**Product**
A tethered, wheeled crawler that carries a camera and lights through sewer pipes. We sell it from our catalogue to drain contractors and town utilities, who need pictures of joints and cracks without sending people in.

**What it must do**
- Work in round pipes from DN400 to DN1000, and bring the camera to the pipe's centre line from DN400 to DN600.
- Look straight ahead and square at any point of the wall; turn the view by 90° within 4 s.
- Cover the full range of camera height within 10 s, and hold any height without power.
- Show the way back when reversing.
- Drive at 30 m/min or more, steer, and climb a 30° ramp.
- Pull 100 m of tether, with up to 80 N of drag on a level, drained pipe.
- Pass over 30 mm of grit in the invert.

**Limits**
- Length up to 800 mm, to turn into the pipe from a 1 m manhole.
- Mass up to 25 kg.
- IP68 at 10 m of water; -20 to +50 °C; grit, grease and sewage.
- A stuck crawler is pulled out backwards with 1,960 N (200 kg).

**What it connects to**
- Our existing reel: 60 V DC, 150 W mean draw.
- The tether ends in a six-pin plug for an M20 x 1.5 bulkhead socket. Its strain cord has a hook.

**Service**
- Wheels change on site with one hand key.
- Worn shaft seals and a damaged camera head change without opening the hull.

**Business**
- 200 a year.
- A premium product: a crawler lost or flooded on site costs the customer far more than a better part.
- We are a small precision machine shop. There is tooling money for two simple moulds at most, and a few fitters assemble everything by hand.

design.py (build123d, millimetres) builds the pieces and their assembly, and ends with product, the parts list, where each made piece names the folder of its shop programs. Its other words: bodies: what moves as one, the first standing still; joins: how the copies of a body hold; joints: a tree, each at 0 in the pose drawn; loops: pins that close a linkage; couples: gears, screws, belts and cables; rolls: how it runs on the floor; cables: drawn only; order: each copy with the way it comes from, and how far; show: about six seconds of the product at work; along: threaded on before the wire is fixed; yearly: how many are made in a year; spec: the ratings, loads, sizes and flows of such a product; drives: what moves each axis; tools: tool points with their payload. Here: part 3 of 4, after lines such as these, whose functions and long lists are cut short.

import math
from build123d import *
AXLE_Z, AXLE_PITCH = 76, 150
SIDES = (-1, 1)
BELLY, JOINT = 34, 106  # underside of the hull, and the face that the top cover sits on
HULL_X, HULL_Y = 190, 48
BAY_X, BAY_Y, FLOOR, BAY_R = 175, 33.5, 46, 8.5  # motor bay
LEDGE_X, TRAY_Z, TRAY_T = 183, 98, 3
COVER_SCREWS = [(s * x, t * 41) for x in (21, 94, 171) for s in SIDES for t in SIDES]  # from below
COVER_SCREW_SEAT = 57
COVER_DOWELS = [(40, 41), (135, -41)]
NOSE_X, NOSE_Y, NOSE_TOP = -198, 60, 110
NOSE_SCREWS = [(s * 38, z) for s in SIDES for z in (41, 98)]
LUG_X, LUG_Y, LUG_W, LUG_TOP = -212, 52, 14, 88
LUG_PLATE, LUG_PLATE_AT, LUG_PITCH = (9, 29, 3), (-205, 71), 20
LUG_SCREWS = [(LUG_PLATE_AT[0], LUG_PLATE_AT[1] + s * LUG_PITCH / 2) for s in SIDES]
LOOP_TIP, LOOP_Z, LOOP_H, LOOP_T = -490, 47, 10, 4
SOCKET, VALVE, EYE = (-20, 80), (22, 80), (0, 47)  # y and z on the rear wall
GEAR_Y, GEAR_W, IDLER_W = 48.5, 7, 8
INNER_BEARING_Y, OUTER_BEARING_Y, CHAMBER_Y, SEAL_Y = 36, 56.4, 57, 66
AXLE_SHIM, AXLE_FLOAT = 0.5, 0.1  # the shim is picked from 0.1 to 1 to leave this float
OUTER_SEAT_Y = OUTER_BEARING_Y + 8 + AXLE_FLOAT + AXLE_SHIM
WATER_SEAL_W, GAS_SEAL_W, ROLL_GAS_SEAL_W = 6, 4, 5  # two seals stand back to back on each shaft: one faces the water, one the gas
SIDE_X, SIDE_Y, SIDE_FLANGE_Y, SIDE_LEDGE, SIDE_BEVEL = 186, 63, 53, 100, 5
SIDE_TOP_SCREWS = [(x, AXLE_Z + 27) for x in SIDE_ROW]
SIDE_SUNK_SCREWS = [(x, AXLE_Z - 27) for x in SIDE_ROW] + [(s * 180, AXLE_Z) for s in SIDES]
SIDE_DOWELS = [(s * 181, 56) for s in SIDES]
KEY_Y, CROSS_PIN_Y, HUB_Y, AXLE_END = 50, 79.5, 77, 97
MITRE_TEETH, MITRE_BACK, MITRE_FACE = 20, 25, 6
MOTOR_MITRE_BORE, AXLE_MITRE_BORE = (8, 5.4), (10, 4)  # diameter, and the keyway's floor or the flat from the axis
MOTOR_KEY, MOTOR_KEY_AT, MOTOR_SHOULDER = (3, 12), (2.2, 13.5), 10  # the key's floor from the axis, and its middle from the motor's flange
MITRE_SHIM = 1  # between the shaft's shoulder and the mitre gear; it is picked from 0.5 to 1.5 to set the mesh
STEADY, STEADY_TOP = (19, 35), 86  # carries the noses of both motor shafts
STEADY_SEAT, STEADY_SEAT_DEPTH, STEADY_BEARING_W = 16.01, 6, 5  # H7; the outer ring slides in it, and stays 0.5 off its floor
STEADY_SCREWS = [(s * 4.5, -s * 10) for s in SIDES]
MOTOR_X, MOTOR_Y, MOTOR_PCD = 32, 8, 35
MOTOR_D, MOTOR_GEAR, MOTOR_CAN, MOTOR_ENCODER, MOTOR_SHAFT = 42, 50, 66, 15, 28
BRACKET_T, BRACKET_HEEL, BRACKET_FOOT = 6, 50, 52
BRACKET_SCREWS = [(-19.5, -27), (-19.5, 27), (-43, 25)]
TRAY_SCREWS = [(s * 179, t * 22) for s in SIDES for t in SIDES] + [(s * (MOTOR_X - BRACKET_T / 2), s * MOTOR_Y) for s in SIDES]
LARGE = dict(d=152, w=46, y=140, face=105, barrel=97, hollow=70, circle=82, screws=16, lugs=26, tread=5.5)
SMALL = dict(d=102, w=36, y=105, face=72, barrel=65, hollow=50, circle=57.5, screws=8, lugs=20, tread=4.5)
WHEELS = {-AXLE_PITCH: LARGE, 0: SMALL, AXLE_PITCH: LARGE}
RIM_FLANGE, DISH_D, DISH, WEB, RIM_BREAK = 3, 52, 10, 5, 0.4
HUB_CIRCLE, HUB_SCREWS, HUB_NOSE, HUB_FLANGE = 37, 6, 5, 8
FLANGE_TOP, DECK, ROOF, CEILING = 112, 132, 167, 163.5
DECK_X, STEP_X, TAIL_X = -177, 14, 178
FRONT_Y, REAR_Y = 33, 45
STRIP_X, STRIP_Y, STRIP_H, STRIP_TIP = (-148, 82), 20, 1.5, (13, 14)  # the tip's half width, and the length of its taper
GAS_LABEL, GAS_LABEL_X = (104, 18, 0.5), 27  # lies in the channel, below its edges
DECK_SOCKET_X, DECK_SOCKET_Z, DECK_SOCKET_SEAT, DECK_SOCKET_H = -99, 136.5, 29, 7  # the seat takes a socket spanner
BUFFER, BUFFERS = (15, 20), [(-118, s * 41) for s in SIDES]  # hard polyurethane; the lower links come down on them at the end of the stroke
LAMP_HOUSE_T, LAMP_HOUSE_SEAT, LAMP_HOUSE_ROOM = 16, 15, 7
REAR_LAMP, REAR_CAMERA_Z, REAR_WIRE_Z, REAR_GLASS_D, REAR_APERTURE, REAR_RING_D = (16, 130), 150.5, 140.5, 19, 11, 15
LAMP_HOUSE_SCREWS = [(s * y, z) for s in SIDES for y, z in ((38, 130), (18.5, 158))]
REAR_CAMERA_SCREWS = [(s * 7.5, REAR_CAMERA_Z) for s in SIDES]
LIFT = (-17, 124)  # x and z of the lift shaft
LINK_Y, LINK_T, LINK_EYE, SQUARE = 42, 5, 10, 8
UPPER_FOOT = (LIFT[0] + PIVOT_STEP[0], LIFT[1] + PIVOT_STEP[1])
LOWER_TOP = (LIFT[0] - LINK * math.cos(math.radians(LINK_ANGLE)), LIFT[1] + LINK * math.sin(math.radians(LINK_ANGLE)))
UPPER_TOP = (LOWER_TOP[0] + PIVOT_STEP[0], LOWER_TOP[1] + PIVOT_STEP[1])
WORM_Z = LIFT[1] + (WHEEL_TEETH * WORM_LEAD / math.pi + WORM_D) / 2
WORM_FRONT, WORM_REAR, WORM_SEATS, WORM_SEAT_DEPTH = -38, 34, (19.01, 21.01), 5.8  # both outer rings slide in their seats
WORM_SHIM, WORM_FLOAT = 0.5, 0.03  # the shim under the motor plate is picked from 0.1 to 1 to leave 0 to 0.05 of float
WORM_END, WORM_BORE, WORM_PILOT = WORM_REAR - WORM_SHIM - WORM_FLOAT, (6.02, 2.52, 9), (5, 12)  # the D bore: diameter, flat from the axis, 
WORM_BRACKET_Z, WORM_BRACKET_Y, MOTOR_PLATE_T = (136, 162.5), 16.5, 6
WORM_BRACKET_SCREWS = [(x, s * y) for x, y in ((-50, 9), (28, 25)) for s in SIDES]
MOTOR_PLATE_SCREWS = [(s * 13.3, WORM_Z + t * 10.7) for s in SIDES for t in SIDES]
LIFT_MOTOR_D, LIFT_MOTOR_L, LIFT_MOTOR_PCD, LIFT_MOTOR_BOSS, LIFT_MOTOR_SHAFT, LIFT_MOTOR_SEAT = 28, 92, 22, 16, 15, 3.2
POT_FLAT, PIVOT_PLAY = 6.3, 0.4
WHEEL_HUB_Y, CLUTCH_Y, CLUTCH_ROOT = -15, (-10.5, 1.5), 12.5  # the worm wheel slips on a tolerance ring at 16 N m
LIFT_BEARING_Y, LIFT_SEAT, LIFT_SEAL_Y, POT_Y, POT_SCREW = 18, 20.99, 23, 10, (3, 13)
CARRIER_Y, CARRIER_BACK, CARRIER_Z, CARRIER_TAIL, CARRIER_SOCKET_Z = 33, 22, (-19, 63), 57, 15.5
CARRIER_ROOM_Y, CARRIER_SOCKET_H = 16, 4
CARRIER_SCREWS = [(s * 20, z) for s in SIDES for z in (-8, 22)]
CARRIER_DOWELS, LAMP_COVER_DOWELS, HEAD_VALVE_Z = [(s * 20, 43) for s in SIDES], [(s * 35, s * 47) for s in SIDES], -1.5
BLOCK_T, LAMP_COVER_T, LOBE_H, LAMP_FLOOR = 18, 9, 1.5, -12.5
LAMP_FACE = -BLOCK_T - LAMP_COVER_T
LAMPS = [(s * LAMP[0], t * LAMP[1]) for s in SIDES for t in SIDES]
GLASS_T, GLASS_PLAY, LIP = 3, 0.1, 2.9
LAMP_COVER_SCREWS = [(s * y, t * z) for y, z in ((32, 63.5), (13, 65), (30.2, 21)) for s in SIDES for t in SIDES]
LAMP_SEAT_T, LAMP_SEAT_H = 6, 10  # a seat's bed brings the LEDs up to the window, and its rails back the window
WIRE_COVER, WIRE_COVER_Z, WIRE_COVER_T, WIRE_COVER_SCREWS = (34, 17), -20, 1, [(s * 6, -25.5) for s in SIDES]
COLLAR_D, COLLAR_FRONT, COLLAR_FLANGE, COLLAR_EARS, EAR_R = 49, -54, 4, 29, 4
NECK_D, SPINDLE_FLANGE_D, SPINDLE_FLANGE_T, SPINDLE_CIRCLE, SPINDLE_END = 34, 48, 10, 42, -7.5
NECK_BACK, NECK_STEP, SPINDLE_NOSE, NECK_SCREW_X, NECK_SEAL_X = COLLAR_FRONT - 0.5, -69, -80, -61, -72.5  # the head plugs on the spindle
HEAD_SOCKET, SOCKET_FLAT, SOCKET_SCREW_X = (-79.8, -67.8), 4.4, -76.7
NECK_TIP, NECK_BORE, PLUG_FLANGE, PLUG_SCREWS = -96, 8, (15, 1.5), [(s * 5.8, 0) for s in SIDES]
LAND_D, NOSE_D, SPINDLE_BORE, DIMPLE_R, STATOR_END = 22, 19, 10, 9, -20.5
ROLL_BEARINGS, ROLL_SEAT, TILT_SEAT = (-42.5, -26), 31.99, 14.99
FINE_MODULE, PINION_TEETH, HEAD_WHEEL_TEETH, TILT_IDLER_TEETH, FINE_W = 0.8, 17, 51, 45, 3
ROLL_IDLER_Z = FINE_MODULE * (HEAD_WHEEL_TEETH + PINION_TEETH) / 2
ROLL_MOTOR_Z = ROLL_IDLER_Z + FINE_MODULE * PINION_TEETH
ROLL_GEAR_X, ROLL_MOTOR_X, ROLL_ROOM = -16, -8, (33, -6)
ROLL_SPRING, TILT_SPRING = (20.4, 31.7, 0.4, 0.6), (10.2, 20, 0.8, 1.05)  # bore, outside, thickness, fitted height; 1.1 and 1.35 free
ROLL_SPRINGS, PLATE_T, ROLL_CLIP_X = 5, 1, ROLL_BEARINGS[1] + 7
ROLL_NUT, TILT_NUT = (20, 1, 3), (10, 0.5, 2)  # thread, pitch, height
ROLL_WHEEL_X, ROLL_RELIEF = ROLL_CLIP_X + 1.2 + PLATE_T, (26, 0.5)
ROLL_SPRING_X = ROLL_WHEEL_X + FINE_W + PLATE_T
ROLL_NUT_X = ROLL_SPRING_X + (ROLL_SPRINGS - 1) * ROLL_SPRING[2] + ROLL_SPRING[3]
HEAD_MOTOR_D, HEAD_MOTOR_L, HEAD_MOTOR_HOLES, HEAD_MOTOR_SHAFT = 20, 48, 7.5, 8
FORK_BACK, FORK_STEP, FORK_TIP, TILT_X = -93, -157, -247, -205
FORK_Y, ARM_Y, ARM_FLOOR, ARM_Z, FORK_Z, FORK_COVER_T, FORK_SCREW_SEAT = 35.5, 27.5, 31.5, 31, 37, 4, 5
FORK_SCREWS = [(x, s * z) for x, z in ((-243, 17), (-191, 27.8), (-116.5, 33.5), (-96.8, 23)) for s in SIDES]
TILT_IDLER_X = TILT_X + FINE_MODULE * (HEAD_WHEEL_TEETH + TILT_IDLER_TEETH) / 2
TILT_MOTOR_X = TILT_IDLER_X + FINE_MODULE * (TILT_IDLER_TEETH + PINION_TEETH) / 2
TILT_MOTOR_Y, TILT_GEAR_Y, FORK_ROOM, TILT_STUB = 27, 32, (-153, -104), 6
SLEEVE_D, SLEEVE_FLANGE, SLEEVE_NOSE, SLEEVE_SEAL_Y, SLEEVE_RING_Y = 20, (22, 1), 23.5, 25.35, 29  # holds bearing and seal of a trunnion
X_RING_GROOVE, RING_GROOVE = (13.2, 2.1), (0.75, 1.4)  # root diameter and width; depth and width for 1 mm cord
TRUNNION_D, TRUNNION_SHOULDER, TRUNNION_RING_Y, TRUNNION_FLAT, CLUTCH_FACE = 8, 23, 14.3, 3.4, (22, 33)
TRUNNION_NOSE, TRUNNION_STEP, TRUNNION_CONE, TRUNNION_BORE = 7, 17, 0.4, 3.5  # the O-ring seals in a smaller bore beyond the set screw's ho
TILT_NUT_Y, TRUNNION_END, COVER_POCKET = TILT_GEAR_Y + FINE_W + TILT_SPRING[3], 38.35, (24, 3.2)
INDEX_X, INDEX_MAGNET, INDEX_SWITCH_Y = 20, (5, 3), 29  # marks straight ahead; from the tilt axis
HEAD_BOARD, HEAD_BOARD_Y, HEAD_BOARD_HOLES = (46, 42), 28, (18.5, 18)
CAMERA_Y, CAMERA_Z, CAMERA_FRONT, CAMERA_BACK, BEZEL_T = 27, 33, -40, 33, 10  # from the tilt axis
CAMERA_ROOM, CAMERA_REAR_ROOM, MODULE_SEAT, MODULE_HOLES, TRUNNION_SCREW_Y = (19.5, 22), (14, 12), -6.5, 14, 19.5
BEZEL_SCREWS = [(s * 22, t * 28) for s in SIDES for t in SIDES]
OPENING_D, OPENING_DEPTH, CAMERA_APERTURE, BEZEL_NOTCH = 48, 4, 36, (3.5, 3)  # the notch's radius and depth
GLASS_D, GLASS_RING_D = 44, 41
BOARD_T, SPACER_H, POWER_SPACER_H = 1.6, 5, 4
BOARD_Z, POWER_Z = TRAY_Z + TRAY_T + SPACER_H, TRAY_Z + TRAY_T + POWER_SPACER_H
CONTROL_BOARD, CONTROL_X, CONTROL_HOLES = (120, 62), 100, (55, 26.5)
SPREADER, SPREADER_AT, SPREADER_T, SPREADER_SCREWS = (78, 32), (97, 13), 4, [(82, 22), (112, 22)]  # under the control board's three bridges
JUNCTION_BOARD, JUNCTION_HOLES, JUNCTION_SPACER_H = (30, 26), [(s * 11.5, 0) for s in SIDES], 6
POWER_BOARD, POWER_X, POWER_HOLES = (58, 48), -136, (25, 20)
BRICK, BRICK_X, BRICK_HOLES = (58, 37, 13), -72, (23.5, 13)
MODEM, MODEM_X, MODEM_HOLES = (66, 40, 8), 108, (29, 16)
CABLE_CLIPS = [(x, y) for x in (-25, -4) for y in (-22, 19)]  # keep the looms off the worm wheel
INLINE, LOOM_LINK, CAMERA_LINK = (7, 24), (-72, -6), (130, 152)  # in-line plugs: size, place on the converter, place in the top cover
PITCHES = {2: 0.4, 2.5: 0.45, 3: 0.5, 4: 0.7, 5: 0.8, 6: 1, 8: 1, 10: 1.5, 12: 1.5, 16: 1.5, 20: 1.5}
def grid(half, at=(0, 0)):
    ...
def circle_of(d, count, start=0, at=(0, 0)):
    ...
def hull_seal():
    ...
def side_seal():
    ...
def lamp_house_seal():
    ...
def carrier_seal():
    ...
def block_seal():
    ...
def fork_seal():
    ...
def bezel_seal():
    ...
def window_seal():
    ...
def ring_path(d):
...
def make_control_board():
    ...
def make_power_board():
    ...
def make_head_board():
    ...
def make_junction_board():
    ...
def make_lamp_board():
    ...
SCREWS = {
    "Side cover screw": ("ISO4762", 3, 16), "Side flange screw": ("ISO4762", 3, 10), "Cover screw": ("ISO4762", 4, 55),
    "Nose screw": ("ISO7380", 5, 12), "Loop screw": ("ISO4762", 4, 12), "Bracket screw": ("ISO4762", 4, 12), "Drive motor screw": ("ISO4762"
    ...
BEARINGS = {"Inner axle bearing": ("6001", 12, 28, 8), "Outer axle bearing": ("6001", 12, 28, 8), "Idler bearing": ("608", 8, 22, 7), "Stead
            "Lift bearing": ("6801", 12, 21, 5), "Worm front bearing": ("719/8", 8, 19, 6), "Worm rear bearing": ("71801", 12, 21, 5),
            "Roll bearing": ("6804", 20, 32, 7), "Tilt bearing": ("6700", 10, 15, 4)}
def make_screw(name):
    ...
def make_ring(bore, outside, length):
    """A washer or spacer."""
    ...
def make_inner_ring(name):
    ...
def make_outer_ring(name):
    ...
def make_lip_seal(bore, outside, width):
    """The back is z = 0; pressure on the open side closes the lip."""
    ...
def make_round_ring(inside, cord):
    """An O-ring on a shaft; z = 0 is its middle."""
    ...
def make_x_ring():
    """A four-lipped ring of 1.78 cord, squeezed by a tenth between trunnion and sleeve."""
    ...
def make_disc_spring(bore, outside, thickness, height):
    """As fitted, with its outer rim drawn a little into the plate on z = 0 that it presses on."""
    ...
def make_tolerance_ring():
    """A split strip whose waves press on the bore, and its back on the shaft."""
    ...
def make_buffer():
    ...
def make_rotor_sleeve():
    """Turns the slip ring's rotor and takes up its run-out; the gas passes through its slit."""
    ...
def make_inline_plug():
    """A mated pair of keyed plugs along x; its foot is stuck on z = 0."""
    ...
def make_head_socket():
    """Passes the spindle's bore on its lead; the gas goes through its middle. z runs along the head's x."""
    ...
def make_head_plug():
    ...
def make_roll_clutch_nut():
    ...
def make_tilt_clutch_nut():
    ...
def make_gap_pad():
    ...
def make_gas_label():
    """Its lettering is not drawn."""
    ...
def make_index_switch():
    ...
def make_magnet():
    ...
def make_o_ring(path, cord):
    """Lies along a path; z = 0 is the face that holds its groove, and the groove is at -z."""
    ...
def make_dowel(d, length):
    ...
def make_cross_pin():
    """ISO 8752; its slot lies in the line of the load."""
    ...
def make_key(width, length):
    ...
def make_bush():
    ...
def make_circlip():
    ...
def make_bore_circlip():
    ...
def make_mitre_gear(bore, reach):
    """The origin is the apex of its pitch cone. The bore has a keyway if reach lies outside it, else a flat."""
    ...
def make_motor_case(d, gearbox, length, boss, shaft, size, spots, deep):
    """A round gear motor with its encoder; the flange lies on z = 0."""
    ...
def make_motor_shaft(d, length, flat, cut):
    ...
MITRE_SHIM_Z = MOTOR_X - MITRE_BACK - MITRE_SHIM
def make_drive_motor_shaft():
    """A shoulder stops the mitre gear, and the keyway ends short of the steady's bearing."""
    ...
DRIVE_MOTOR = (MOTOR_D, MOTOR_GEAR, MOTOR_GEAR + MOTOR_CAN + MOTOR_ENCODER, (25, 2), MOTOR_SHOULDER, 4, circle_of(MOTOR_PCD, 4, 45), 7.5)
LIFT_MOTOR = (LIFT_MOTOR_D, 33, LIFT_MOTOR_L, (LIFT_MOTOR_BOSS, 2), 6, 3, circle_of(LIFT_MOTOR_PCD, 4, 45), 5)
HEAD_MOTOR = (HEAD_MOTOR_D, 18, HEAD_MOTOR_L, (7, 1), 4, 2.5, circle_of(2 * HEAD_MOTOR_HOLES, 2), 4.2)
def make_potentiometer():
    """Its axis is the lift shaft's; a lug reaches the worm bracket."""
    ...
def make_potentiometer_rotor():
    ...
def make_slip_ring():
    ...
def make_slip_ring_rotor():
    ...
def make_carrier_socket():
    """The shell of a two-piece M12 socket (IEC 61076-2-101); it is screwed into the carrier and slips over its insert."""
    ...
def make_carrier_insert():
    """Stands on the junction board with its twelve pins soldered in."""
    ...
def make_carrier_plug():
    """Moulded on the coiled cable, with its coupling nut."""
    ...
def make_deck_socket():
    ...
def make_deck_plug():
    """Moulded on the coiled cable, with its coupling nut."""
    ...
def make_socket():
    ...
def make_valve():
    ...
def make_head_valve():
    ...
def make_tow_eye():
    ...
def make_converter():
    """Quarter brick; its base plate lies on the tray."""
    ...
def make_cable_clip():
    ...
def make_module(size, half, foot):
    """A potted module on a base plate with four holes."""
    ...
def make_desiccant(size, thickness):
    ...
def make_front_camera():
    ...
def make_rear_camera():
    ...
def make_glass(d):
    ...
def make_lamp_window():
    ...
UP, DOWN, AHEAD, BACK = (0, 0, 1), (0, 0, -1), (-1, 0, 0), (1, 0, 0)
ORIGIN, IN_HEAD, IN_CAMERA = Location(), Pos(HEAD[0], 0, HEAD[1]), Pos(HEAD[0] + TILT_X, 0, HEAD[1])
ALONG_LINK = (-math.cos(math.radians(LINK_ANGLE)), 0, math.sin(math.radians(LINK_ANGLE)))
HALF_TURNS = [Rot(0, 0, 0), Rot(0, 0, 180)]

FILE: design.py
def at(point, z_dir, x_dir=None):
    return Location(Plane(point, x_dir=x_dir or ((0, 1, 0) if z_dir[0] else (1, 0, 0)), z_dir=z_dir))


def on_x(x, way, spots=((0, 0),), frame=ORIGIN):
    return [frame * at((x, y, z), (way, 0, 0)) for y, z in spots]


def on_z(z, way, spots):
    return [at((x, y, z), (0, 0, way)) for x, y in spots]


def on_sides(y, spots, frame=ORIGIN, way=1, sides=SIDES):
    """On both sides, y from the middle, facing outward (inward with way = -1)."""
    return [frame * at((x, s * y, z), (0, s * way, 0)) for s in sides for x, z in spots]


def on_wheels(z_of, spots_of=lambda size: [(0, 0)], only=None, flip=False):
    """On the wheels, at a level of the wheel's own."""
    return [at((x, s * size["y"], AXLE_Z), (0, s, 0)) * Location((u, v, z_of(size)), (180 * flip, 0, 0))
            for s in SIDES for x, size in WHEELS.items() if only in (None, size) for u, v in spots_of(size)]


def links_at(foot):
    return [at((foot[0], y, foot[1]), (0, 1, 0), ALONG_LINK) for y in (-LINK_Y - LINK_T, LINK_Y)]


def radial(places, radius, z):
    """Set screws whose top lies on a part's +x."""
    return [place * at((radius, 0, z), (1, 0, 0)) for place in places]


def rings(name, places):
    return {name + " outer ring": places, name + " inner ring": places}


PIVOTS, PIVOT_END = [UPPER_FOOT, LOWER_TOP, UPPER_TOP], LINK_Y + LINK_T + PIVOT_PLAY - 0.05
DRIVE_MOTORS = [turn * at((-MOTOR_X, -MOTOR_Y, AXLE_Z), BACK, UP) for turn in HALF_TURNS]
DRIVE_SHAFTS = [place * Rot(0, 0, 180 / MITRE_TEETH) for place in DRIVE_MOTORS]
AXLE_MITRES, MOTOR_MITRES = on_sides(MOTOR_Y, [(0, AXLE_Z)], way=-1), [place * Pos(0, 0, MOTOR_X) for place in DRIVE_SHAFTS]
LIFT_SHAFT = at((LIFT[0], 0, LIFT[1]), (0, 1, 0), ALONG_LINK)
WORM = at((LIFT[0], 0, WORM_Z), BACK, DOWN)
LIFT_MOTOR_AT = at((WORM_REAR + MOTOR_PLATE_T, 0, WORM_Z), AHEAD, DOWN)
ROLL_AXIS = IN_HEAD * at((0, 0, 0), BACK, (0, 1, 0))
ROLL_UPRIGHT = IN_HEAD * at((0, 0, 0), BACK, UP)
ROLL_MOTOR_AT = IN_HEAD * at((ROLL_MOTOR_X, 0, ROLL_MOTOR_Z), AHEAD)
TILT_MOTOR_AT = IN_HEAD * at((TILT_MOTOR_X, -TILT_MOTOR_Y, 0), (0, -1, 0), UP)
TRUNNIONS = [IN_CAMERA * at((0, 0, 0), (0, s, 0), DOWN) for s in SIDES]
LAMP_SEATS = [place * Rot(0, 0, 180 * (y > 0)) for place, (y, _) in zip(on_x(LAMP_FLOOR, -1, LAMPS, IN_HEAD), LAMPS)]  # the wires lie toward the middle
LAMP_SEATS += [place * Rot(0, 0, 90) for place in on_x(TAIL_X, 1, REAR_LAMPS)]
REAR_GLASS, CAMERA_GLASS = at((TAIL_X + REAR_GLASS_X, 0, REAR_CAMERA_Z), BACK), IN_CAMERA * at((CAMERA_FRONT, 0, 0), AHEAD)
ON_GLASS = Location((0, 0, GLASS_T + GLASS_PLAY), (180, 0, 0))  # from a window to the O-ring in its lip
END_AXLES = [spot for spot in AXLE_SPOTS if spot[0]]
FACE_AHEAD = lambda x, frame: frame * at((x, 0, 0), BACK) * Rot(0, 180, 0)

PLACES = {
    "Hull": [ORIGIN], "Top cover": [ORIGIN], "Nose block": [ORIGIN], "Loop": [ORIGIN], "Side cover": HALF_TURNS[::-1],
    "Gas label": [Pos(GAS_LABEL_X, 0, ROOF)], "Top plate": [Pos(STRIP_X[1] + 1, 0, ROOF)], "Hull O-ring": [Pos(0, 0, JOINT)],
    "Side O-ring": [turn * at((0, HULL_Y, 0), (0, -1, 0)) for turn in HALF_TURNS[::-1]],
    "Side cover screw": on_sides(SIDE_Y - 4, SIDE_SUNK_SCREWS), "Side flange screw": on_sides(SIDE_FLANGE_Y, SIDE_TOP_SCREWS),
    "Side dowel": [turn * at((x, HULL_Y - 7, z), (0, 1, 0)) for turn in HALF_TURNS[::-1] for x, z in SIDE_DOWELS],
    "Cover screw": on_z(COVER_SCREW_SEAT, -1, COVER_SCREWS), "Nose screw": on_x(NOSE_X + 3, -1, NOSE_SCREWS),
    "Loop screw": on_sides(LUG_Y + LOOP_T / 2, LUG_SCREWS), "Lug plate": on_sides(LUG_Y - LUG_W / 2, [LUG_PLATE_AT], way=-1),
    "Tether socket": on_x(HULL_X, 1, [SOCKET]), "Fill valve": on_x(HULL_X, 1, [VALVE]), "Tow eye": on_x(HULL_X, 1, [EYE]),
    "Deck socket": [Pos(DECK_SOCKET_X, 0, DECK_SOCKET_Z)], "Deck plug": [Pos(DECK_SOCKET_X, 0, DECK_SOCKET_Z + DECK_SOCKET_H)],
    "Cover dowel": on_z(JOINT - 7, 1, COVER_DOWELS), "Buffer": on_z(FLANGE_TOP, 1, BUFFERS),
    # wheel drive
    "Axle": on_sides(0, END_AXLES), "Drive axle": on_sides(0, [(0, AXLE_Z)]), "Axle gear": on_sides(GEAR_Y, AXLE_SPOTS),
    "Axle key": [place * Pos(3.5, 0, 0) for place in on_sides(KEY_Y, AXLE_SPOTS)],
    "Cross pin": [place * at((-12, 0, 0), BACK) for place in on_sides(CROSS_PIN_Y, AXLE_SPOTS)],
    "Idler": on_sides(GEAR_Y, IDLER_SPOTS), "Idler pin": on_sides(GEAR_Y, IDLER_SPOTS),

    "Axle seal": on_sides(SEAL_Y + GAS_SEAL_W, AXLE_SPOTS), "Axle gas seal": on_sides(SEAL_Y + GAS_SEAL_W, AXLE_SPOTS, way=-1),
    "Axle shim": on_sides(OUTER_SEAT_Y - AXLE_SHIM, AXLE_SPOTS),
    **rings("Inner axle bearing", on_sides(INNER_BEARING_Y, AXLE_SPOTS)), **rings("Outer axle bearing", on_sides(OUTER_BEARING_Y, AXLE_SPOTS)),
    **rings("Idler bearing", on_sides(GEAR_Y, IDLER_SPOTS)),
    "Motor bracket": HALF_TURNS, "Drive motor": DRIVE_MOTORS, "Drive motor shaft": DRIVE_SHAFTS, "Mitre gear": MOTOR_MITRES, "Axle mitre gear": AXLE_MITRES,
    "Mitre set screw": radial(AXLE_MITRES, AXLE_MITRE_BORE[1] + 6, 4 - MITRE_BACK) + radial(MOTOR_MITRES, MOTOR_KEY_AT[0] + MOTOR_KEY[0] + 6, 4 - MITRE_BACK),
    "Motor key": [place * Pos(MOTOR_KEY_AT[0], 0, MOTOR_KEY_AT[1]) for place in DRIVE_SHAFTS], "Mitre shim": [place * Pos(0, 0, MITRE_SHIM_Z) for place in DRIVE_SHAFTS],
    "Steady": [ORIGIN], "Steady screw": on_z(STEADY_TOP, 1, STEADY_SCREWS),
    **rings("Steady bearing", [place * Pos(0, 0, MOTOR_SHAFT - STEADY_BEARING_W) for place in DRIVE_MOTORS]),
    "Drive motor screw": [place * Pos(u, v, BRACKET_T) for place in DRIVE_MOTORS for u, v in circle_of(MOTOR_PCD, 4, 45)],
    "Bracket screw": [turn * place for turn in HALF_TURNS for place in on_z(BRACKET_FOOT, 1, BRACKET_SCREWS)],
    # wheels
    "Large rim": on_wheels(lambda w: 0, only=LARGE), "Small rim": on_wheels(lambda w: 0, only=SMALL),
    "Long hub": on_wheels(lambda w: 0, only=LARGE), "Short hub": on_wheels(lambda w: 0, only=SMALL),
    "Large tyre": on_wheels(lambda w: -w["w"] / 2, only=LARGE), "Small tyre": on_wheels(lambda w: -w["w"] / 2, only=SMALL),
    "Large bead ring": on_wheels(lambda w: RIM_FLANGE - w["w"], only=LARGE), "Small bead ring": on_wheels(lambda w: RIM_FLANGE - w["w"], only=SMALL),
    "Hub screw": on_wheels(lambda w: -DISH, lambda w: circle_of(HUB_CIRCLE, HUB_SCREWS)),
    "Bead screw": on_wheels(lambda w: -w["w"], lambda w: circle_of(w["circle"], w["screws"]), flip=True),
    "Wheel washer": on_wheels(lambda w: -HUB_NOSE),
    "Long wheel screw": on_wheels(lambda w: 1.6 - HUB_NOSE, only=LARGE), "Short wheel screw": on_wheels(lambda w: 1.6 - HUB_NOSE, only=SMALL),
    # electrics in the hull
    "Tray": [Pos(0, 0, TRAY_Z)], "Tray screw": on_z(TRAY_Z + TRAY_T, 1, TRAY_SCREWS),
    "Heat spreader": [Pos(0, 0, TRAY_Z + TRAY_T)], "Spreader screw": on_z(TRAY_Z, -1, SPREADER_SCREWS), "Gap pad": [Pos(0, 0, TRAY_Z + TRAY_T + SPREADER_T)],
    "Control board": [Pos(CONTROL_X, 0, BOARD_Z)], "Power board": [Pos(POWER_X, 0, POWER_Z)],
    "Board spacer": on_z(TRAY_Z + TRAY_T, 1, CONTROL_SCREWS), "Power board spacer": on_z(TRAY_Z + TRAY_T, 1, POWER_SCREWS),
    "Board screw": on_z(BOARD_Z + BOARD_T, 1, CONTROL_SCREWS) + on_z(POWER_Z + BOARD_T, 1, POWER_SCREWS),
    "Loom connector": [Pos(*LOOM_LINK, TRAY_Z + TRAY_T + BRICK[2])], "Rear camera connector": [at((CAMERA_LINK[0], BAY_Y, CAMERA_LINK[1]), (0, -1, 0))],
    "Converter": [Pos(BRICK_X, 0, TRAY_Z + TRAY_T)], "Converter screw": on_z(TRAY_Z + TRAY_T + BRICK[2], 1, BRICK_SCREWS),
    "Cable clip": on_z(TRAY_Z + TRAY_T, 1, CABLE_CLIPS),
    "Modem": [Pos(MODEM_X, 0, FLOOR)], "Modem screw": on_z(FLOOR + 2, 1, MODEM_SCREWS), "Desiccant": [Pos(-MODEM_X, 0, FLOOR)],
    "Rear lamp house": [Pos(TAIL_X, 0, 0)], "Lamp house O-ring": [FACE_AHEAD(TAIL_X, ORIGIN)],
    "Lamp house screw": on_x(TAIL_X + LAMP_HOUSE_SEAT, 1, LAMP_HOUSE_SCREWS),
    "Rear camera": on_x(TAIL_X, 1, [(0, REAR_CAMERA_Z)]), "Rear camera screw": on_x(TAIL_X + BOARD_T, 1, REAR_CAMERA_SCREWS),
    "Rear camera window": [REAR_GLASS], "Rear window O-ring": [REAR_GLASS * ON_GLASS], "Rear window circlip": [REAR_GLASS * Pos(0, 0, -1)],
    "Rear lamp screw": on_x(TAIL_X + LAMP_SEAT_T + BOARD_T, 1, lamp_screws(REAR_LAMPS, upright=False)),
    "Lamp seat": LAMP_SEATS, "Lamp board": [place * Pos(0, 0, LAMP_SEAT_T) for place in LAMP_SEATS],
    "Lamp window": [place * Pos(0, 0, LAMP_SEAT_H) for place in LAMP_SEATS], "Lamp O-ring": [place * Pos(0, 0, LAMP_SEAT_H) * ON_GLASS for place in LAMP_SEATS],
    # lift
    "Lower link": links_at(LIFT), "Upper link": links_at(UPPER_FOOT), "Lift shaft": [LIFT_SHAFT], "Worm wheel": [LIFT_SHAFT],
    "Tolerance ring": [LIFT_SHAFT * Pos(0, 0, CLUTCH_Y[0])],
    **rings("Lift bearing", on_sides(LIFT_BEARING_Y, [LIFT])),
    "Lift seal": on_sides(LIFT_SEAL_Y + GAS_SEAL_W, [LIFT]), "Lift gas seal": on_sides(LIFT_SEAL_Y + GAS_SEAL_W, [LIFT], way=-1),
    "Shaft spacer": on_sides(FRONT_Y + 0.3, [LIFT]), "Pivot sleeve": on_sides(FRONT_Y, PIVOTS), "Pivot bush": on_sides(LINK_Y, PIVOTS),
    "Pivot washer": on_sides(PIVOT_END, PIVOTS), "Pivot screw": on_sides(PIVOT_END + 1, PIVOTS),
    "Link washer": on_sides(LINK_Y + LINK_T, [LIFT]), "Link screw": on_sides(LINK_Y + LINK_T + 1, [LIFT]),
    "Worm": [WORM], "Worm shim": on_x(WORM_REAR - WORM_SHIM, 1, [(0, WORM_Z)]), "Worm bracket": [ORIGIN],
    **rings("Worm front bearing", on_x(WORM_FRONT, 1, [(0, WORM_Z)])), **rings("Worm rear bearing", on_x(WORM_END - 5, 1, [(0, WORM_Z)])),
    "Worm bracket screw": on_z(WORM_BRACKET_Z[0], -1, WORM_BRACKET_SCREWS), "Motor plate": [Pos(WORM_REAR, 0, WORM_Z)],
    "Motor plate screw": on_x(WORM_REAR + MOTOR_PLATE_T, 1, MOTOR_PLATE_SCREWS), "Lift motor": [LIFT_MOTOR_AT], "Lift motor shaft": [LIFT_MOTOR_AT],
    "Lift motor screw": on_x(WORM_REAR + LIFT_MOTOR_SEAT, -1, circle_of(LIFT_MOTOR_PCD, 4, 45, (0, WORM_Z))),
    "Potentiometer": [Pos(LIFT[0], 0, LIFT[1])], "Potentiometer rotor": [LIFT_SHAFT * Pos(0, 0, POT_Y)],
    "Potentiometer screw": on_z(WORM_BRACKET_Z[0] - 4, -1, [POT_SCREW]),
    # carrier and light block
    "Carrier": [IN_HEAD], "Light block": [IN_HEAD], "Lamp cover": [IN_HEAD], "Carrier O-ring": [FACE_AHEAD(0, IN_HEAD)],
    "Light block O-ring": [FACE_AHEAD(-BLOCK_T, IN_HEAD)], "Collar O-ring": [FACE_AHEAD(LAMP_FACE, IN_HEAD)],
    **{name: on_x(x, 1, [(0, CARRIER_SOCKET_Z)], IN_HEAD) for name, x in (("Junction board", JUNCTION_SPACER_H), ("Carrier insert", JUNCTION_SPACER_H + BOARD_T),
                                                                          ("Carrier socket", CARRIER_BACK), ("Carrier plug", CARRIER_BACK + CARRIER_SOCKET_H))},
    "Junction spacer": on_x(0, 1, JUNCTION_SCREWS, IN_HEAD), "Junction screw": on_x(JUNCTION_SPACER_H + BOARD_T, 1, JUNCTION_SCREWS, IN_HEAD),
    "Wire cover": on_x(LAMP_FLOOR, 1, frame=IN_HEAD), "Wire cover screw": on_x(LAMP_FLOOR, -1, WIRE_COVER_SCREWS, IN_HEAD),
    "Carrier screw": on_x(-8, -1, CARRIER_SCREWS, IN_HEAD),
    "Lamp screw": on_x(LAMP_FLOOR - LAMP_SEAT_T - BOARD_T, -1, lamp_screws(LAMPS), IN_HEAD), "Lamp cover screw": on_x(LAMP_FACE, -1, LAMP_COVER_SCREWS, IN_HEAD),
    "Collar": [ROLL_AXIS], "Collar screw": on_x(LAMP_FACE - COLLAR_FLANGE, -1, COLLAR_SCREWS, IN_HEAD),
    "Roll seal": on_x(COLLAR_FRONT + WATER_SEAL_W, -1, frame=IN_HEAD), "Roll gas seal": on_x(COLLAR_FRONT + WATER_SEAL_W, 1, frame=IN_HEAD),
    "Head valve": on_x(CARRIER_BACK, 1, [(0, HEAD_VALVE_Z)], IN_HEAD),
    "Head dowel": on_x(-5.5, 1, CARRIER_DOWELS, IN_HEAD) + on_x(5.5 - BLOCK_T, -1, LAMP_COVER_DOWELS, IN_HEAD),
    **rings("Roll bearing", [ROLL_AXIS * Pos(0, 0, x) for x in ROLL_BEARINGS]),
    "Head motor": [ROLL_MOTOR_AT, TILT_MOTOR_AT], "Head motor shaft": [ROLL_MOTOR_AT * Rot(0, 0, -90), TILT_MOTOR_AT * Rot(0, 0, -90)],
    "Pinion": [IN_HEAD * at((ROLL_GEAR_X + FINE_W, 0, ROLL_MOTOR_Z), AHEAD, UP), *on_sides(TILT_GEAR_Y, [(TILT_MOTOR_X, 0)], IN_HEAD, sides=[-1])],
    "Roll motor screw": [ROLL_MOTOR_AT * Pos(s * HEAD_MOTOR_HOLES, 0, 1.8) for s in SIDES],
    "Roll idler": [ROLL_UPRIGHT * Pos(ROLL_IDLER_Z, 0, 0.2 - BLOCK_T)], "Roll idler pin": [ROLL_UPRIGHT * Pos(ROLL_IDLER_Z, 0, 0.1 - BLOCK_T)],
    "Slip ring": [ROLL_AXIS], "Slip ring rotor": [ROLL_AXIS], "Rotor sleeve": [ROLL_AXIS * Pos(0, 0, -27)],
    "Slip ring screw": on_x(1.5, 1, SLIP_RING_SCREWS, IN_HEAD),
    # fork and camera
    "Spindle": [ROLL_AXIS], "Spindle circlip": [ROLL_AXIS * Location((0, 0, ROLL_CLIP_X), (0, 0, 180))], "Roll wheel": [ROLL_AXIS * Pos(0, 0, ROLL_WHEEL_X)],
    "Roll clutch plate": [ROLL_AXIS * Pos(0, 0, x - PLATE_T) for x in (ROLL_WHEEL_X, ROLL_SPRING_X)], "Roll clutch nut": [ROLL_AXIS * Pos(0, 0, ROLL_NUT_X)],
    "Roll clutch spring": [ROLL_AXIS * Pos(0, 0, ROLL_SPRING_X + k * ROLL_SPRING[2]) for k in range(ROLL_SPRINGS)],
    "Neck": [ROLL_AXIS], "Neck screw": radial([ROLL_AXIS, ROLL_AXIS * Rot(0, 0, -90)], DIMPLE_R + 8, NECK_SCREW_X),
    "Neck O-ring": [ROLL_AXIS * Pos(0, 0, NECK_SEAL_X)], "Head socket": [ROLL_AXIS], "Socket set screw": radial([ROLL_AXIS], SOCKET_FLAT + 4, SOCKET_SCREW_X),
    "Head plug": [ROLL_AXIS], "Head plug screw": on_x(NECK_TIP - PLUG_FLANGE[1], -1, PLUG_SCREWS, IN_HEAD),
    "Spindle O-ring": on_x(FORK_BACK, 1, frame=IN_HEAD),
    "Spindle screw": on_x(FORK_BACK + SPINDLE_FLANGE_T, 1, SPINDLE_SCREWS, IN_HEAD),
    "Fork": [IN_HEAD], "Fork cover": [IN_HEAD * Location((0, s * FORK_Y, 0), (90 - 90 * s, 0, 0)) for s in SIDES],
    "Fork O-ring": on_sides(FORK_Y, [(0, 0)], IN_HEAD), "Fork cover screw": on_sides(FORK_Y + 2, FORK_SCREWS, IN_HEAD),
    "Tilt motor screw": [TILT_MOTOR_AT * Pos(s * HEAD_MOTOR_HOLES, 0, 1.8) for s in SIDES],
    "Tilt idler": on_sides(ARM_FLOOR + 0.2, [(TILT_IDLER_X, 0)], IN_HEAD, sides=[-1]),
    "Head board": on_sides(HEAD_BOARD_Y + BOARD_T, [(HEAD_BOARD_X, 0)], IN_HEAD, -1, [1]),
    "Head board screw": on_sides(HEAD_BOARD_Y + BOARD_T, HEAD_BOARD_SCREWS, IN_HEAD, sides=[1]),
    **rings("Tilt bearing", on_sides(ARM_Y, [(0, 0)], IN_CAMERA)), "Tilt sleeve": on_sides(0, [(0, 0)], IN_CAMERA),
    "Tilt seal": on_sides(SLEEVE_SEAL_Y, [(0, 0)], IN_CAMERA), "Sleeve O-ring": on_sides(SLEEVE_RING_Y, [(0, 0)], IN_CAMERA),
    "Trunnion O-ring": on_sides(TRUNNION_RING_Y, [(0, 0)], IN_CAMERA), "Head desiccant": on_x(CAMERA_REAR_ROOM[0], -1, frame=IN_CAMERA),
    "Index magnet": on_sides(CAMERA_Y - INDEX_MAGNET[1], [(INDEX_X, 0)], IN_CAMERA, sides=[1]),
    "Index switch": on_sides(INDEX_SWITCH_Y, [(INDEX_X, 0)], IN_CAMERA, sides=[1]),
    "Camera box": [IN_CAMERA], "Bezel": [IN_CAMERA], "Bezel O-ring": [FACE_AHEAD(CAMERA_FRONT, IN_CAMERA)],
    "Bezel screw": on_x(CAMERA_FRONT - BEZEL_T + BEZEL_NOTCH[1], -1, BEZEL_SCREWS, IN_CAMERA),
    "Camera window": [CAMERA_GLASS], "Camera window O-ring": [CAMERA_GLASS * ON_GLASS],
    "Front camera": on_x(MODULE_SEAT, -1, frame=IN_CAMERA), "Camera screw": on_x(MODULE_SEAT - BOARD_T, -1, grid((MODULE_HOLES, MODULE_HOLES)), IN_CAMERA),
    "Gear trunnion": TRUNNIONS[:1], "Hollow trunnion": TRUNNIONS[1:], "Trunnion set screw": radial(TRUNNIONS, TRUNNION_FLAT + 8, TRUNNION_SCREW_Y),
    "Tilt wheel": [TRUNNIONS[0] * Pos(0, 0, TILT_GEAR_Y)], "Tilt clutch spring": [TRUNNIONS[0] * Pos(0, 0, TILT_GEAR_Y + FINE_W)],
    "Tilt clutch plate": [TRUNNIONS[0] * Pos(0, 0, TILT_GEAR_Y + FINE_W - PLATE_T)], "Tilt clutch nut": [TRUNNIONS[0] * Pos(0, 0, TILT_NUT_Y)],
}


def copies(name, piece):
    return [place * piece for place in PLACES[name]]


if __name__ == "__main__":
    assembly = Compound(children=[
        *copies("Hull", make_hull()),  # Hull
        *copies("Top cover", make_top_cover()),  # Top cover
        *copies("Nose block", make_nose_block()),  # Nose block
        *copies("Loop", make_loop()),  # Loop
        *copies("Lug plate", make_lug_plate()),  # Lug plate
        *copies("Side cover", make_side_cover()),  # Side cover
        *copies("Top plate", make_top_plate()),  # Top plate
        *copies("Gas label", make_gas_label()),  # Gas label
        *copies("Hull O-ring", make_o_ring(hull_seal(), 2)),  # Hull O-ring
        *copies("Side O-ring", make_o_ring(side_seal(), 1.5)),  # Side O-ring
        *copies("Side cover screw", make_screw("Side cover screw")),  # Side cover screw
        *copies("Side flange screw", make_screw("Side flange screw")),  # Side flange screw
        *copies("Side dowel", make_dowel(4, 12)),  # Side dowel
        *copies("Cover dowel", make_dowel(4, 12)),  # Cover dowel
        *copies("Cover screw", make_screw("Cover screw")),  # Cover screw
        *copies("Nose screw", make_screw("Nose screw")),  # Nose screw
        *copies("Loop screw", make_screw("Loop screw")),  # Loop screw
        *copies("Tether socket", make_socket()),  # Tether socket
        *copies("Fill valve", make_valve()),  # Fill valve
        *copies("Tow eye", make_tow_eye()),  # Tow eye
        *copies("Deck socket", make_deck_socket()),  # Deck socket
        *copies("Deck plug", make_deck_plug()),  # Deck plug
        *copies("Buffer", make_buffer()),  # Buffer
        *copies("Axle", make_axle()),  # Axle
        *copies("Drive axle", make_drive_axle()),  # Drive axle
        *copies("Axle gear", make_axle_gear()),  # Axle gear
        *copies("Axle key", make_key(4, 10)),  # Axle key
        *copies("Cross pin", make_cross_pin()),  # Cross pin
        *copies("Idler", make_idler()),  # Idler
        *copies("Idler pin", make_idler_pin()),  # Idler pin
        *copies("Axle seal", make_lip_seal(12, 22, WATER_SEAL_W)),  # Axle seal
        *copies("Axle gas seal", make_lip_seal(12, 22, GAS_SEAL_W)),  # Axle gas seal
        *copies("Axle shim", make_ring(22, 28, AXLE_SHIM)),  # Axle shim
        *copies("Inner axle bearing outer ring", make_outer_ring("Inner axle bearing")),  # Inner axle bearing outer ring
        *copies("Inner axle bearing inner ring", make_inner_ring("Inner axle bearing")),  # Inner axle bearing inner ring
        *copies("Outer axle bearing outer ring", make_outer_ring("Outer axle bearing")),  # Outer axle bearing outer ring
        *copies("Outer axle bearing inner ring", make_inner_ring("Outer axle bearing")),  # Outer axle bearing inner ring
        *copies("Idler bearing outer ring", make_outer_ring("Idler bearing")),  # Idler bearing outer ring
        *copies("Idler bearing inner ring", make_inner_ring("Idler bearing")),  # Idler bearing inner ring
        *copies("Motor bracket", make_motor_bracket()),  # Motor bracket
        *copies("Drive motor", make_motor_case(*DRIVE_MOTOR)),  # Drive motor
        *copies("Drive motor shaft", make_drive_motor_shaft()),  # Drive motor shaft
        *copies("Motor key", make_key(*MOTOR_KEY)),  # Motor key
        *copies("Mitre shim", make_ring(8, 14, MITRE_SHIM)),  # Mitre shim
        *copies("Mitre gear", make_mitre_gear(*MOTOR_MITRE_BORE)),  # Mitre gear
        *copies("Axle mitre gear", make_mitre_gear(*AXLE_MITRE_BORE)),  # Axle mitre gear
        *copies("Steady", make_steady()),  # Steady
        *copies("Steady screw", make_screw("Steady screw")),  # Steady screw
        *copies("Steady bearing outer ring", make_outer_ring("Steady bearing")),  # Steady bearing outer ring
        *copies("Steady bearing inner ring", make_inner_ring("Steady bearing")),  # Steady bearing inner ring
        *copies("Mitre set screw", make_screw("Mitre set screw")),  # Mitre set screw
        *copies("Drive motor screw", make_screw("Drive motor screw")),  # Drive motor screw
        *copies("Bracket screw", make_screw("Bracket screw")),  # Bracket screw
        *copies("Large rim", make_large_rim()),  # Large rim
        *copies("Small rim", make_small_rim()),  # Small rim
        *copies("Long hub", make_long_hub()),  # Long hub
        *copies("Short hub", make_short_hub()),  # Short hub
        *copies("Large tyre", make_large_tyre()),  # Large tyre
        *copies("Small tyre", make_small_tyre()),  # Small tyre
        *copies("Large bead ring", make_large_bead_ring()),  # Large bead ring
        *copies("Small bead ring", make_small_bead_ring()),  # Small bead ring
        *copies("Hub screw", make_screw("Hub screw")),  # Hub screw
        *copies("Bead screw", make_screw("Bead screw")),  # Bead screw
        *copies("Wheel washer", make_ring(6.4, 12, 1.6)),  # Wheel washer
        *copies("Long wheel screw", make_screw("Long wheel screw")),  # Long wheel screw
        *copies("Short wheel screw", make_screw("Short wheel screw")),  # Short wheel screw
        *copies("Tray", make_tray()),  # Tray
        *copies("Tray screw", make_screw("Tray screw")),  # Tray screw
        *copies("Heat spreader", make_heat_spreader()),  # Heat spreader
        *copies("Spreader screw", make_screw("Spreader screw")),  # Spreader screw
        *copies("Gap pad", make_gap_pad()),  # Gap pad
        *copies("Control board", make_control_board()),  # Control board
        *copies("Power board", make_power_board()),  # Power board
        *copies("Board spacer", make_ring(3.2, 6, SPACER_H)),  # Board spacer
        *copies("Power board spacer", make_ring(3.2, 6, POWER_SPACER_H)),  # Power board spacer
        *copies("Loom connector", make_inline_plug()),  # Loom connector
        *copies("Rear camera connector", make_inline_plug()),  # Rear camera connector
        *copies("Board screw", make_screw("Board screw")),  # Board screw
        *copies("Converter", make_converter()),  # Converter
        *copies("Converter screw", make_screw("Converter screw")),  # Converter screw
        *copies("Cable clip", make_cable_clip()),  # Cable clip
        *copies("Modem", make_module(MODEM, MODEM_HOLES, 2)),  # Modem
        *copies("Modem screw", make_screw("Modem screw")),  # Modem screw
        *copies("Desiccant", make_desiccant((60, 36), 7)),  # Desiccant
        *copies("Rear lamp house", make_lamp_house()),  # Rear lamp house
        *copies("Lamp house O-ring", make_o_ring(lamp_house_seal(), 1.5)),  # Lamp house O-ring
        *copies("Lamp house screw", make_screw("Lamp house screw")),  # Lamp house screw
        *copies("Rear camera", make_rear_camera()),  # Rear camera
        *copies("Rear camera screw", make_screw("Rear camera screw")),  # Rear camera screw
        *copies("Rear camera window", make_glass(REAR_GLASS_D)),  # Rear camera window
        *copies("Rear window O-ring", make_o_ring(ring_path(REAR_RING_D), 1.5)),  # Rear window O-ring
        *copies("Rear window circlip", make_bore_circlip()),  # Rear window circlip
        *copies("Rear lamp screw", make_screw("Rear lamp screw")),  # Rear lamp screw
        *copies("Lamp seat", make_lamp_seat()),  # Lamp seat
        *copies("Lamp board", make_lamp_board()),  # Lamp board
        *copies("Lamp window", make_lamp_window()),  # Lamp window
        *copies("Lamp O-ring", make_o_ring(window_seal(), 1.5)),  # Lamp O-ring
        *copies("Lower link", make_lower_link()),  # Lower link
        *copies("Upper link", make_upper_link()),  # Upper link
        *copies("Lift shaft", make_lift_shaft()),  # Lift shaft
        *copies("Worm wheel", make_worm_wheel()),  # Worm wheel
        *copies("Tolerance ring", make_tolerance_ring()),  # Tolerance ring
        *copies("Lift bearing outer ring", make_outer_ring("Lift bearing")),  # Lift bearing outer ring
        *copies("Lift bearing inner ring", make_inner_ring("Lift bearing")),  # Lift bearing inner ring
        *copies("Lift seal", make_lip_seal(12, 22, WATER_SEAL_W)),  # Lift seal
        *copies("Lift gas seal", make_lip_seal(12, 22, GAS_SEAL_W)),  # Lift gas seal
        *copies("Shaft spacer", make_shaft_spacer()),  # Shaft spacer
        *copies("Pivot sleeve", make_pivot_sleeve()),  # Pivot sleeve
        *copies("Pivot bush", make_bush()),  # Pivot bush
        *copies("Pivot washer", make_ring(5.3, 15, 1)),  # Pivot washer
        *copies("Pivot screw", make_screw("Pivot screw")),  # Pivot screw
        *copies("Link washer", make_ring(5.3, 15, 1)),  # Link washer
        *copies("Link screw", make_screw("Link screw")),  # Link screw
        *copies("Worm", make_worm()),  # Worm
        *copies("Worm shim", make_ring(18, 21, WORM_SHIM)),  # Worm shim
        *copies("Worm bracket", make_worm_bracket()),  # Worm bracket
        *copies("Worm front bearing outer ring", make_outer_ring("Worm front bearing")),  # Worm front bearing outer ring
        *copies("Worm front bearing inner ring", make_inner_ring("Worm front bearing")),  # Worm front bearing inner ring
        *copies("Worm rear bearing outer ring", make_outer_ring("Worm rear bearing")),  # Worm rear bearing outer ring
        *copies("Worm rear bearing inner ring", make_inner_ring("Worm rear bearing")),  # Worm rear bearing inner ring
        *copies("Worm bracket screw", make_screw("Worm bracket screw")),  # Worm bracket screw
        *copies("Motor plate", make_motor_plate()),  # Motor plate
        *copies("Motor plate screw", make_screw("Motor plate screw")),  # Motor plate screw
        *copies("Lift motor", make_motor_case(*LIFT_MOTOR)),  # Lift motor
        *copies("Lift motor shaft", make_motor_shaft(6, LIFT_MOTOR_SHAFT, 5.5, 12)),  # Lift motor shaft
        *copies("Lift motor screw", make_screw("Lift motor screw")),  # Lift motor screw

        *copies("Potentiometer", make_potentiometer()),  # Potentiometer
        *copies("Potentiometer rotor", make_potentiometer_rotor()),  # Potentiometer rotor
        *copies("Potentiometer screw", make_screw("Potentiometer screw")),  # Potentiometer screw
        *copies("Carrier", make_carrier()),  # Carrier
        *copies("Light block", make_light_block()),  # Light block
        *copies("Lamp cover", make_lamp_cover()),  # Lamp cover
        *copies("Carrier O-ring", make_o_ring(carrier_seal(), 1.5)),  # Carrier O-ring
        *copies("Light block O-ring", make_o_ring(block_seal(), 1.5)),  # Light block O-ring
        *copies("Collar O-ring", make_o_ring(ring_path(44), 1.5)),  # Collar O-ring
        *copies("Junction board", make_junction_board()),  # Junction board
        *copies("Junction spacer", make_ring(2.2, 4, JUNCTION_SPACER_H)),  # Junction spacer
        *copies("Junction screw", make_screw("Junction screw")),  # Junction screw
        *copies("Carrier insert", make_carrier_insert()),  # Carrier insert
        *copies("Carrier socket", make_carrier_socket()),  # Carrier socket
        *copies("Carrier plug", make_carrier_plug()),  # Carrier plug
        *copies("Wire cover", make_wire_cover()),  # Wire cover
        *copies("Wire cover screw", make_screw("Wire cover screw")),  # Wire cover screw
        *copies("Carrier screw", make_screw("Carrier screw")),  # Carrier screw
        *copies("Lamp screw", make_screw("Lamp screw")),  # Lamp screw
        *copies("Lamp cover screw", make_screw("Lamp cover screw")),  # Lamp cover screw
        *copies("Collar", make_collar()),  # Collar
        *copies("Collar screw", make_screw("Collar screw")),  # Collar screw
        *copies("Roll seal", make_lip_seal(LAND_D, 35, WATER_SEAL_W)),  # Roll seal
        *copies("Roll gas seal", make_lip_seal(LAND_D, 35, ROLL_GAS_SEAL_W)),  # Roll gas seal
        *copies("Head valve", make_head_valve()),  # Head valve
        *copies("Head dowel", make_dowel(3, 10)),  # Head dowel
        *copies("Roll bearing outer ring", make_outer_ring("Roll bearing")),  # Roll bearing outer ring
        *copies("Roll bearing inner ring", make_inner_ring("Roll bearing")),  # Roll bearing inner ring
        *copies("Head motor", make_motor_case(*HEAD_MOTOR)),  # Head motor
        *copies("Head motor shaft", make_motor_shaft(4, HEAD_MOTOR_SHAFT, 3.5, 6)),  # Head motor shaft
        *copies("Pinion", make_pinion()),  # Pinion
        *copies("Roll motor screw", make_screw("Roll motor screw")),  # Roll motor screw
        *copies("Roll idler", make_roll_idler()),  # Roll idler
        *copies("Roll idler pin", make_dowel(4, 12)),  # Roll idler pin
        *copies("Slip ring", make_slip_ring()),  # Slip ring
        *copies("Slip ring rotor", make_slip_ring_rotor()),  # Slip ring rotor
        *copies("Rotor sleeve", make_rotor_sleeve()),  # Rotor sleeve
        *copies("Slip ring screw", make_screw("Slip ring screw")),  # Slip ring screw
        *copies("Spindle", make_spindle()),  # Spindle
        *copies("Spindle circlip", make_circlip()),  # Spindle circlip
        *copies("Roll wheel", make_roll_wheel()),  # Roll wheel
        *copies("Roll clutch plate", make_roll_clutch_plate()),  # Roll clutch plate
        *copies("Roll clutch spring", make_disc_spring(*ROLL_SPRING)),  # Roll clutch spring
        *copies("Roll clutch nut", make_roll_clutch_nut()),  # Roll clutch nut
        *copies("Neck", make_neck()),  # Neck
        *copies("Neck screw", make_screw("Neck screw")),  # Neck screw
        *copies("Neck O-ring", make_round_ring(NOSE_D - 2.3, 1.5)),  # Neck O-ring
        *copies("Head socket", make_head_socket()),  # Head socket
        *copies("Socket set screw", make_screw("Socket set screw")),  # Socket set screw
        *copies("Head plug", make_head_plug()),  # Head plug
        *copies("Head plug screw", make_screw("Head plug screw")),  # Head plug screw
        *copies("Spindle O-ring", make_o_ring(ring_path(25.5), 1.5)),  # Spindle O-ring
        *copies("Spindle screw", make_screw("Spindle screw")),  # Spindle screw
        *copies("Fork", make_fork()),  # Fork
        *copies("Fork cover", make_fork_cover()),  # Fork cover
        *copies("Fork O-ring", make_o_ring(fork_seal(), 1.5)),  # Fork O-ring
        *copies("Fork cover screw", make_screw("Fork cover screw")),  # Fork cover screw
        *copies("Tilt motor screw", make_screw("Tilt motor screw")),  # Tilt motor screw
        *copies("Tilt idler", make_tilt_idler()),  # Tilt idler
        *copies("Head board", make_head_board()),  # Head board
        *copies("Head board screw", make_screw("Head board screw")),  # Head board screw
        *copies("Tilt bearing outer ring", make_outer_ring("Tilt bearing")),  # Tilt bearing outer ring
        *copies("Tilt bearing inner ring", make_inner_ring("Tilt bearing")),  # Tilt bearing inner ring
        *copies("Tilt sleeve", make_tilt_sleeve()),  # Tilt sleeve
        *copies("Tilt seal", make_x_ring()),  # Tilt seal
        *copies("Sleeve O-ring", make_round_ring(SLEEVE_D - 2 * RING_GROOVE[0], 1)),  # Sleeve O-ring
        *copies("Trunnion O-ring", make_round_ring(TRUNNION_NOSE - 2 * RING_GROOVE[0], 1)),  # Trunnion O-ring
        *copies("Head desiccant", make_desiccant((22, 20), 7)),  # Head desiccant
        *copies("Index magnet", make_magnet()),  # Index magnet
        *copies("Index switch", make_index_switch()),  # Index switch
        *copies("Camera box", make_camera_box()),  # Camera box
        *copies("Bezel", make_bezel()),  # Bezel
        *copies("Bezel O-ring", make_o_ring(bezel_seal(), 1.5)),  # Bezel O-ring
        *copies("Bezel screw", make_screw("Bezel screw")),  # Bezel screw
        *copies("Camera window", make_glass(GLASS_D)),  # Camera window
        *copies("Camera window O-ring", make_o_ring(ring_path(GLASS_RING_D), 1.5)),  # Camera window O-ring
        *copies("Front camera", make_front_camera()),  # Front camera
        *copies("Camera screw", make_screw("Camera screw")),  # Camera screw
        *copies("Gear trunnion", make_gear_trunnion()),  # Gear trunnion
        *copies("Hollow trunnion", make_hollow_trunnion()),  # Hollow trunnion
        *copies("Trunnion set screw", make_screw("Trunnion set screw")),  # Trunnion set screw
        *copies("Tilt wheel", make_tilt_wheel()),  # Tilt wheel
        *copies("Tilt clutch plate", make_tilt_clutch_plate()),  # Tilt clutch plate
        *copies("Tilt clutch spring", make_disc_spring(*TILT_SPRING)),  # Tilt clutch spring
        *copies("Tilt clutch nut", make_tilt_clutch_nut()),  # Tilt clutch nut
    ])


# ================================================================ the product
def every(name, *numbers):
    """The names of a piece's copies: all, or those with these numbers."""
    return [f"{name}-{k}" for k in numbers or range(1, len(PLACES[name]) + 1)]


def one_side(name, s):
    names = every(name)
    return names[:len(names) // 2] if s < 0 else names[len(names) // 2:]


def both_rings(name, *numbers):
    return every(name + " outer ring", *numbers) + every(name + " inner ring", *numbers)


def first(*names):
    return [name + "-1" for name in names]


def every_of(*names):
    return [copy for name in names for copy in every(name)]


def put(names, way=None, travel=30):
    names = [names] if isinstance(names, str) else names
    return {"put": names, **({"from": list(way), "travel": travel} if way else {})}


def group(name, steps, way, travel):
    return [{"group": name, "steps": steps}, put("@" + name, way, travel)]


def out(s):
    return (0, s, 0)


def hinge(name, on, moves, point, axis, **more):
    return {"name": name, "type": "hinge", "on": on, "moves": moves, "at": list(point), "axis": list(axis), **more}


def couple(follows, drive, ratio, *between):
    return {"follows": follows, "drive": drive, "ratio": ratio, "between": list(between)}


def bought(name, material, finish, grams, **more):
    return {"bought": name, "material": material, "finish": finish, "grams": grams, **more}


def thread(male, d, start, end, pitch=None):
    return {"male": male, "d": d, "pitch": pitch or PITCHES[d], "from": list(start), "to": list(end)}


def nut_thread(d, pitch, height):
    return [thread(False, d, (0, 0, 0), (0, 0, height), pitch)]


def flange_threads(motor):
    return [thread(False, motor[5], (u, v, 0), (u, v, -motor[7])) for u, v in motor[6]]


ALUMINIUM, STAINLESS, BLACK = "aluminium 6061-T6", "stainless steel 303", "black anodised aluminium"
MADE = {
    (ALUMINIUM, BLACK): ["Hull", "Top cover", "Side cover", "Nose block", "Rear lamp house", "Carrier", "Light block", "Lamp cover", "Fork", "Fork cover",
                         "Camera box", "Bezel"],
    (ALUMINIUM, "aluminium"): ["Motor bracket", "Steady", "Worm bracket", "Motor plate", "Lamp seat", "Large rim", "Small rim", "Large bead ring", "Small bead ring", "Long hub", "Short hub"],
    ("aluminium 5052-H32", BLACK): ["Top plate"], ("aluminium 5052-H32", "aluminium"): ["Tray", "Heat spreader", "Wire cover"],
    (STAINLESS, "stainless steel"): ["Idler pin", "Pivot sleeve", "Collar", "Neck", "Tilt sleeve", "Gear trunnion", "Hollow trunnion"],
    ("stainless steel 420", "stainless steel"): ["Axle", "Drive axle", "Lift shaft", "Spindle"],  # tempered bar; the seal lands are induction-hardened and plunge-ground
    ("stainless steel 304", "stainless steel"): ["Loop", "Lower link", "Upper link", "Roll clutch plate", "Tilt clutch plate"],
    ("stainless steel 304", "blackened steel"): ["Lug plate"],
    ("alloy steel 42CrMo4", "blackened steel"): ["Axle gear", "Idler", "Worm"],
    ("brass C360", "brass"): ["Pinion", "Roll idler", "Roll wheel", "Tilt idler", "Tilt wheel"], ("acetal (POM)", "black plastic"): ["Shaft spacer"],
    ("rubber NR", "black rubber"): ["Large tyre", "Small tyre"],
    ("FR4", "green plastic"): ["Control board", "Power board", "Head board", "Junction board", "Lamp board"]}
O_RINGS = {"Hull O-ring": "275 x 2", "Side O-ring": "233 x 1.5", "Lamp house O-ring": "64 x 1.5", "Carrier O-ring": "74 x 1.5", "Light block O-ring": "110 x 1.5",
           "Collar O-ring": "42.5 x 1.5", "Spindle O-ring": "24 x 1.5", "Fork O-ring": "106 x 1.5", "Bezel O-ring": "56 x 1.5",
           "Neck O-ring": "16 x 1.5", "Sleeve O-ring": "18 x 1", "Trunnion O-ring": "5.5 x 1",
           "Camera window O-ring": "39.5 x 1.5", "Lamp O-ring": "21.5 x 1.5", "Rear window O-ring": "13.5 x 1.5"}
DRIVE_MOTOR_NAME = "planetary gear motor 42 mm, 24 V, 80 W, 95:1, 70 rpm, 6 N m, with Hall encoder and 8 mm keyed shaft"
LIFT_MOTOR_NAME = "planetary gear motor 28 mm, 24 V, 139:1, 43 rpm, 1.2 N m, with Hall encoder and 6 mm D shaft"
HEAD_MOTOR_NAME = "gear motor 20 mm, 12 V, 390:1, 15 rpm, 0.2 N m, with Hall encoder and 4 mm D shaft, 8 long"
SLIP_RING_NAME = "capsule slip ring 12.5 mm, 12 ways, 2 A, for 100 Mbit Ethernet"
POT_NAME = "hollow-shaft potentiometer 10k, D bore 14"
DARK_SCREWS = ("Side cover screw", "Side flange screw", "Nose screw", "Loop screw")
LOCKED_SCREWS = ("Loop screw", "Drive motor screw", "Bracket screw", "Mitre set screw", "Hub screw", "Bead screw", "Long wheel screw", "Short wheel screw", "Tray screw",
                 "Pivot screw", "Link screw", "Lift motor screw", "Socket set screw", "Steady screw", "Neck screw", "Roll motor screw", "Tilt motor screw", "Trunnion set screw",
                 "Spreader screw", "Wire cover screw", "Head plug screw")
SCREW_COATS = dict.fromkeys(LOCKED_SCREWS, " with thread lock")

pieces = {name: {"folder": name.lower().replace(" ", "_"), "material": material, "finish": finish} for (material, finish), names in MADE.items() for name in names}
pieces |= {name: {"bought": f"{kind} M{d}x{length}" + SCREW_COATS.get(name, ""), "material": "stainless steel A2",
                  "finish": "blackened steel" if name in DARK_SCREWS else "stainless steel"}
           for name, (kind, d, length) in SCREWS.items()}
pieces |= {f"{name} {ring} ring": {"bought": f"BEARING {size[0]}"} for name, size in BEARINGS.items() for ring in ("outer", "inner")}
pieces |= {name: {"bought": f"O-ring {size}, NBR 70", "material": "rubber NBR", "finish": "black rubber"} for name, size in O_RINGS.items()}
pieces |= {
    "Tilt bearing outer ring": bought("ball bearing 6700-2RS, 10 x 15 x 4", "stainless steel", "steel", 1.2),
    "Tilt bearing inner ring": bought("ball bearing 6700-2RS, 10 x 15 x 4", "stainless steel", "steel", 0.7),
    **{name: {"bought": "ISO2338 4x12", "material": "stainless steel A2"} for name in ("Side dowel", "Cover dowel", "Roll idler pin")},
    "Head dowel": {"bought": "ISO2338 3x10", "material": "stainless steel A2"},
    **{f"Worm {end} bearing {ring} ring": bought(f"angular contact ball bearing {size}, 25 degrees", "steel", "steel", grams)
       for end, size in (("front", "719/8 AC, 8 x 19 x 6"), ("rear", "71801 AC, 12 x 21 x 5")) for ring, grams in (("outer", 4.5), ("inner", 2))},
    "Worm wheel": bought("throated worm wheel, module 1.25, 28 teeth, right hand, bronze CuSn12Ni, bore 14 H8", "phosphor bronze", "bronze", 105),
    "Tolerance ring": bought("tolerance ring 14 x 12 for a shaft groove, slip torque 16 N m", "stainless spring steel 301", "stainless steel", 1, flexible=True),
    "Roll clutch spring": bought("disc spring 31.7 x 20.4 x 0.4, free height 1.1, 80 N", "spring steel", "blackened steel", 1.4, flexible=True),
    "Tilt clutch spring": bought("disc spring DIN 2093 B, 20 x 10.2 x 0.8, free height 1.35, 748 N", "spring steel", "blackened steel", 1.5, flexible=True),
    "Roll clutch nut": bought("slotted round nut M20 x 1, 26 x 3, brass, with thread lock", "brass", "brass", 5, threads=nut_thread(*ROLL_NUT)),
    "Tilt clutch nut": bought("thin nut M10 x 0.5, hexagon 12, 2 thick, brass, with thread lock", "brass", "brass", 0.8, threads=nut_thread(*TILT_NUT)),
    "Axle shim": bought("shim ring DIN 988 22 x 28 x 0.5", "steel", "steel", 0.9), "Mitre shim": bought("shim ring DIN 988 8 x 14 x 1", "steel", "steel", 0.8),
    "Worm shim": bought("bearing shim ring 18 x 21 x 0.5, from a set in steps of 0.05", "steel", "steel", 0.4),
    "Rear window circlip": bought("bore circlip DIN 472 19 x 1, groove 20 x 1.1", "spring steel", "blackened steel", 0.8, flexible=True),
    "Gap pad": bought("thermal gap pad 1 mm, soft putty, 3 W/m K, insulating, self-adhesive", "silicone", "grey rubber", 7),
    "Buffer": bought("polyurethane buffer 15 x 20, 95 Shore A, with one stainless stud M4 x 6", "TPU", "black rubber", 7, threads=[thread(True, 4, (0, 0, 0), (0, 0, -6))]),
    "Tilt seal": bought("X-ring 10.2 x 1.78, NBR 70, greased", "rubber NBR", "black rubber", 0.1),
    "Rotor sleeve": bought("slit silicone sleeve 7.5 x 10.5 x 4.5", "silicone", "white rubber", 0.2),
    "Index magnet": {"bought": "MAGNET 5x3"}, "Index switch": bought("Hall switch TO-92S, 3.3 V, with three-core lead", "plastic", "black plastic", 0.05),
    "Head socket": bought("blind-mate circular socket, 10 mm, keyed, vented, 12 ways, 2 A", "plastic", "black plastic", 1.5),
    "Head plug": bought("blind-mate circular plug with flange, keyed, vented, 12 ways, 2 A", "plastic", "black plastic", 2),
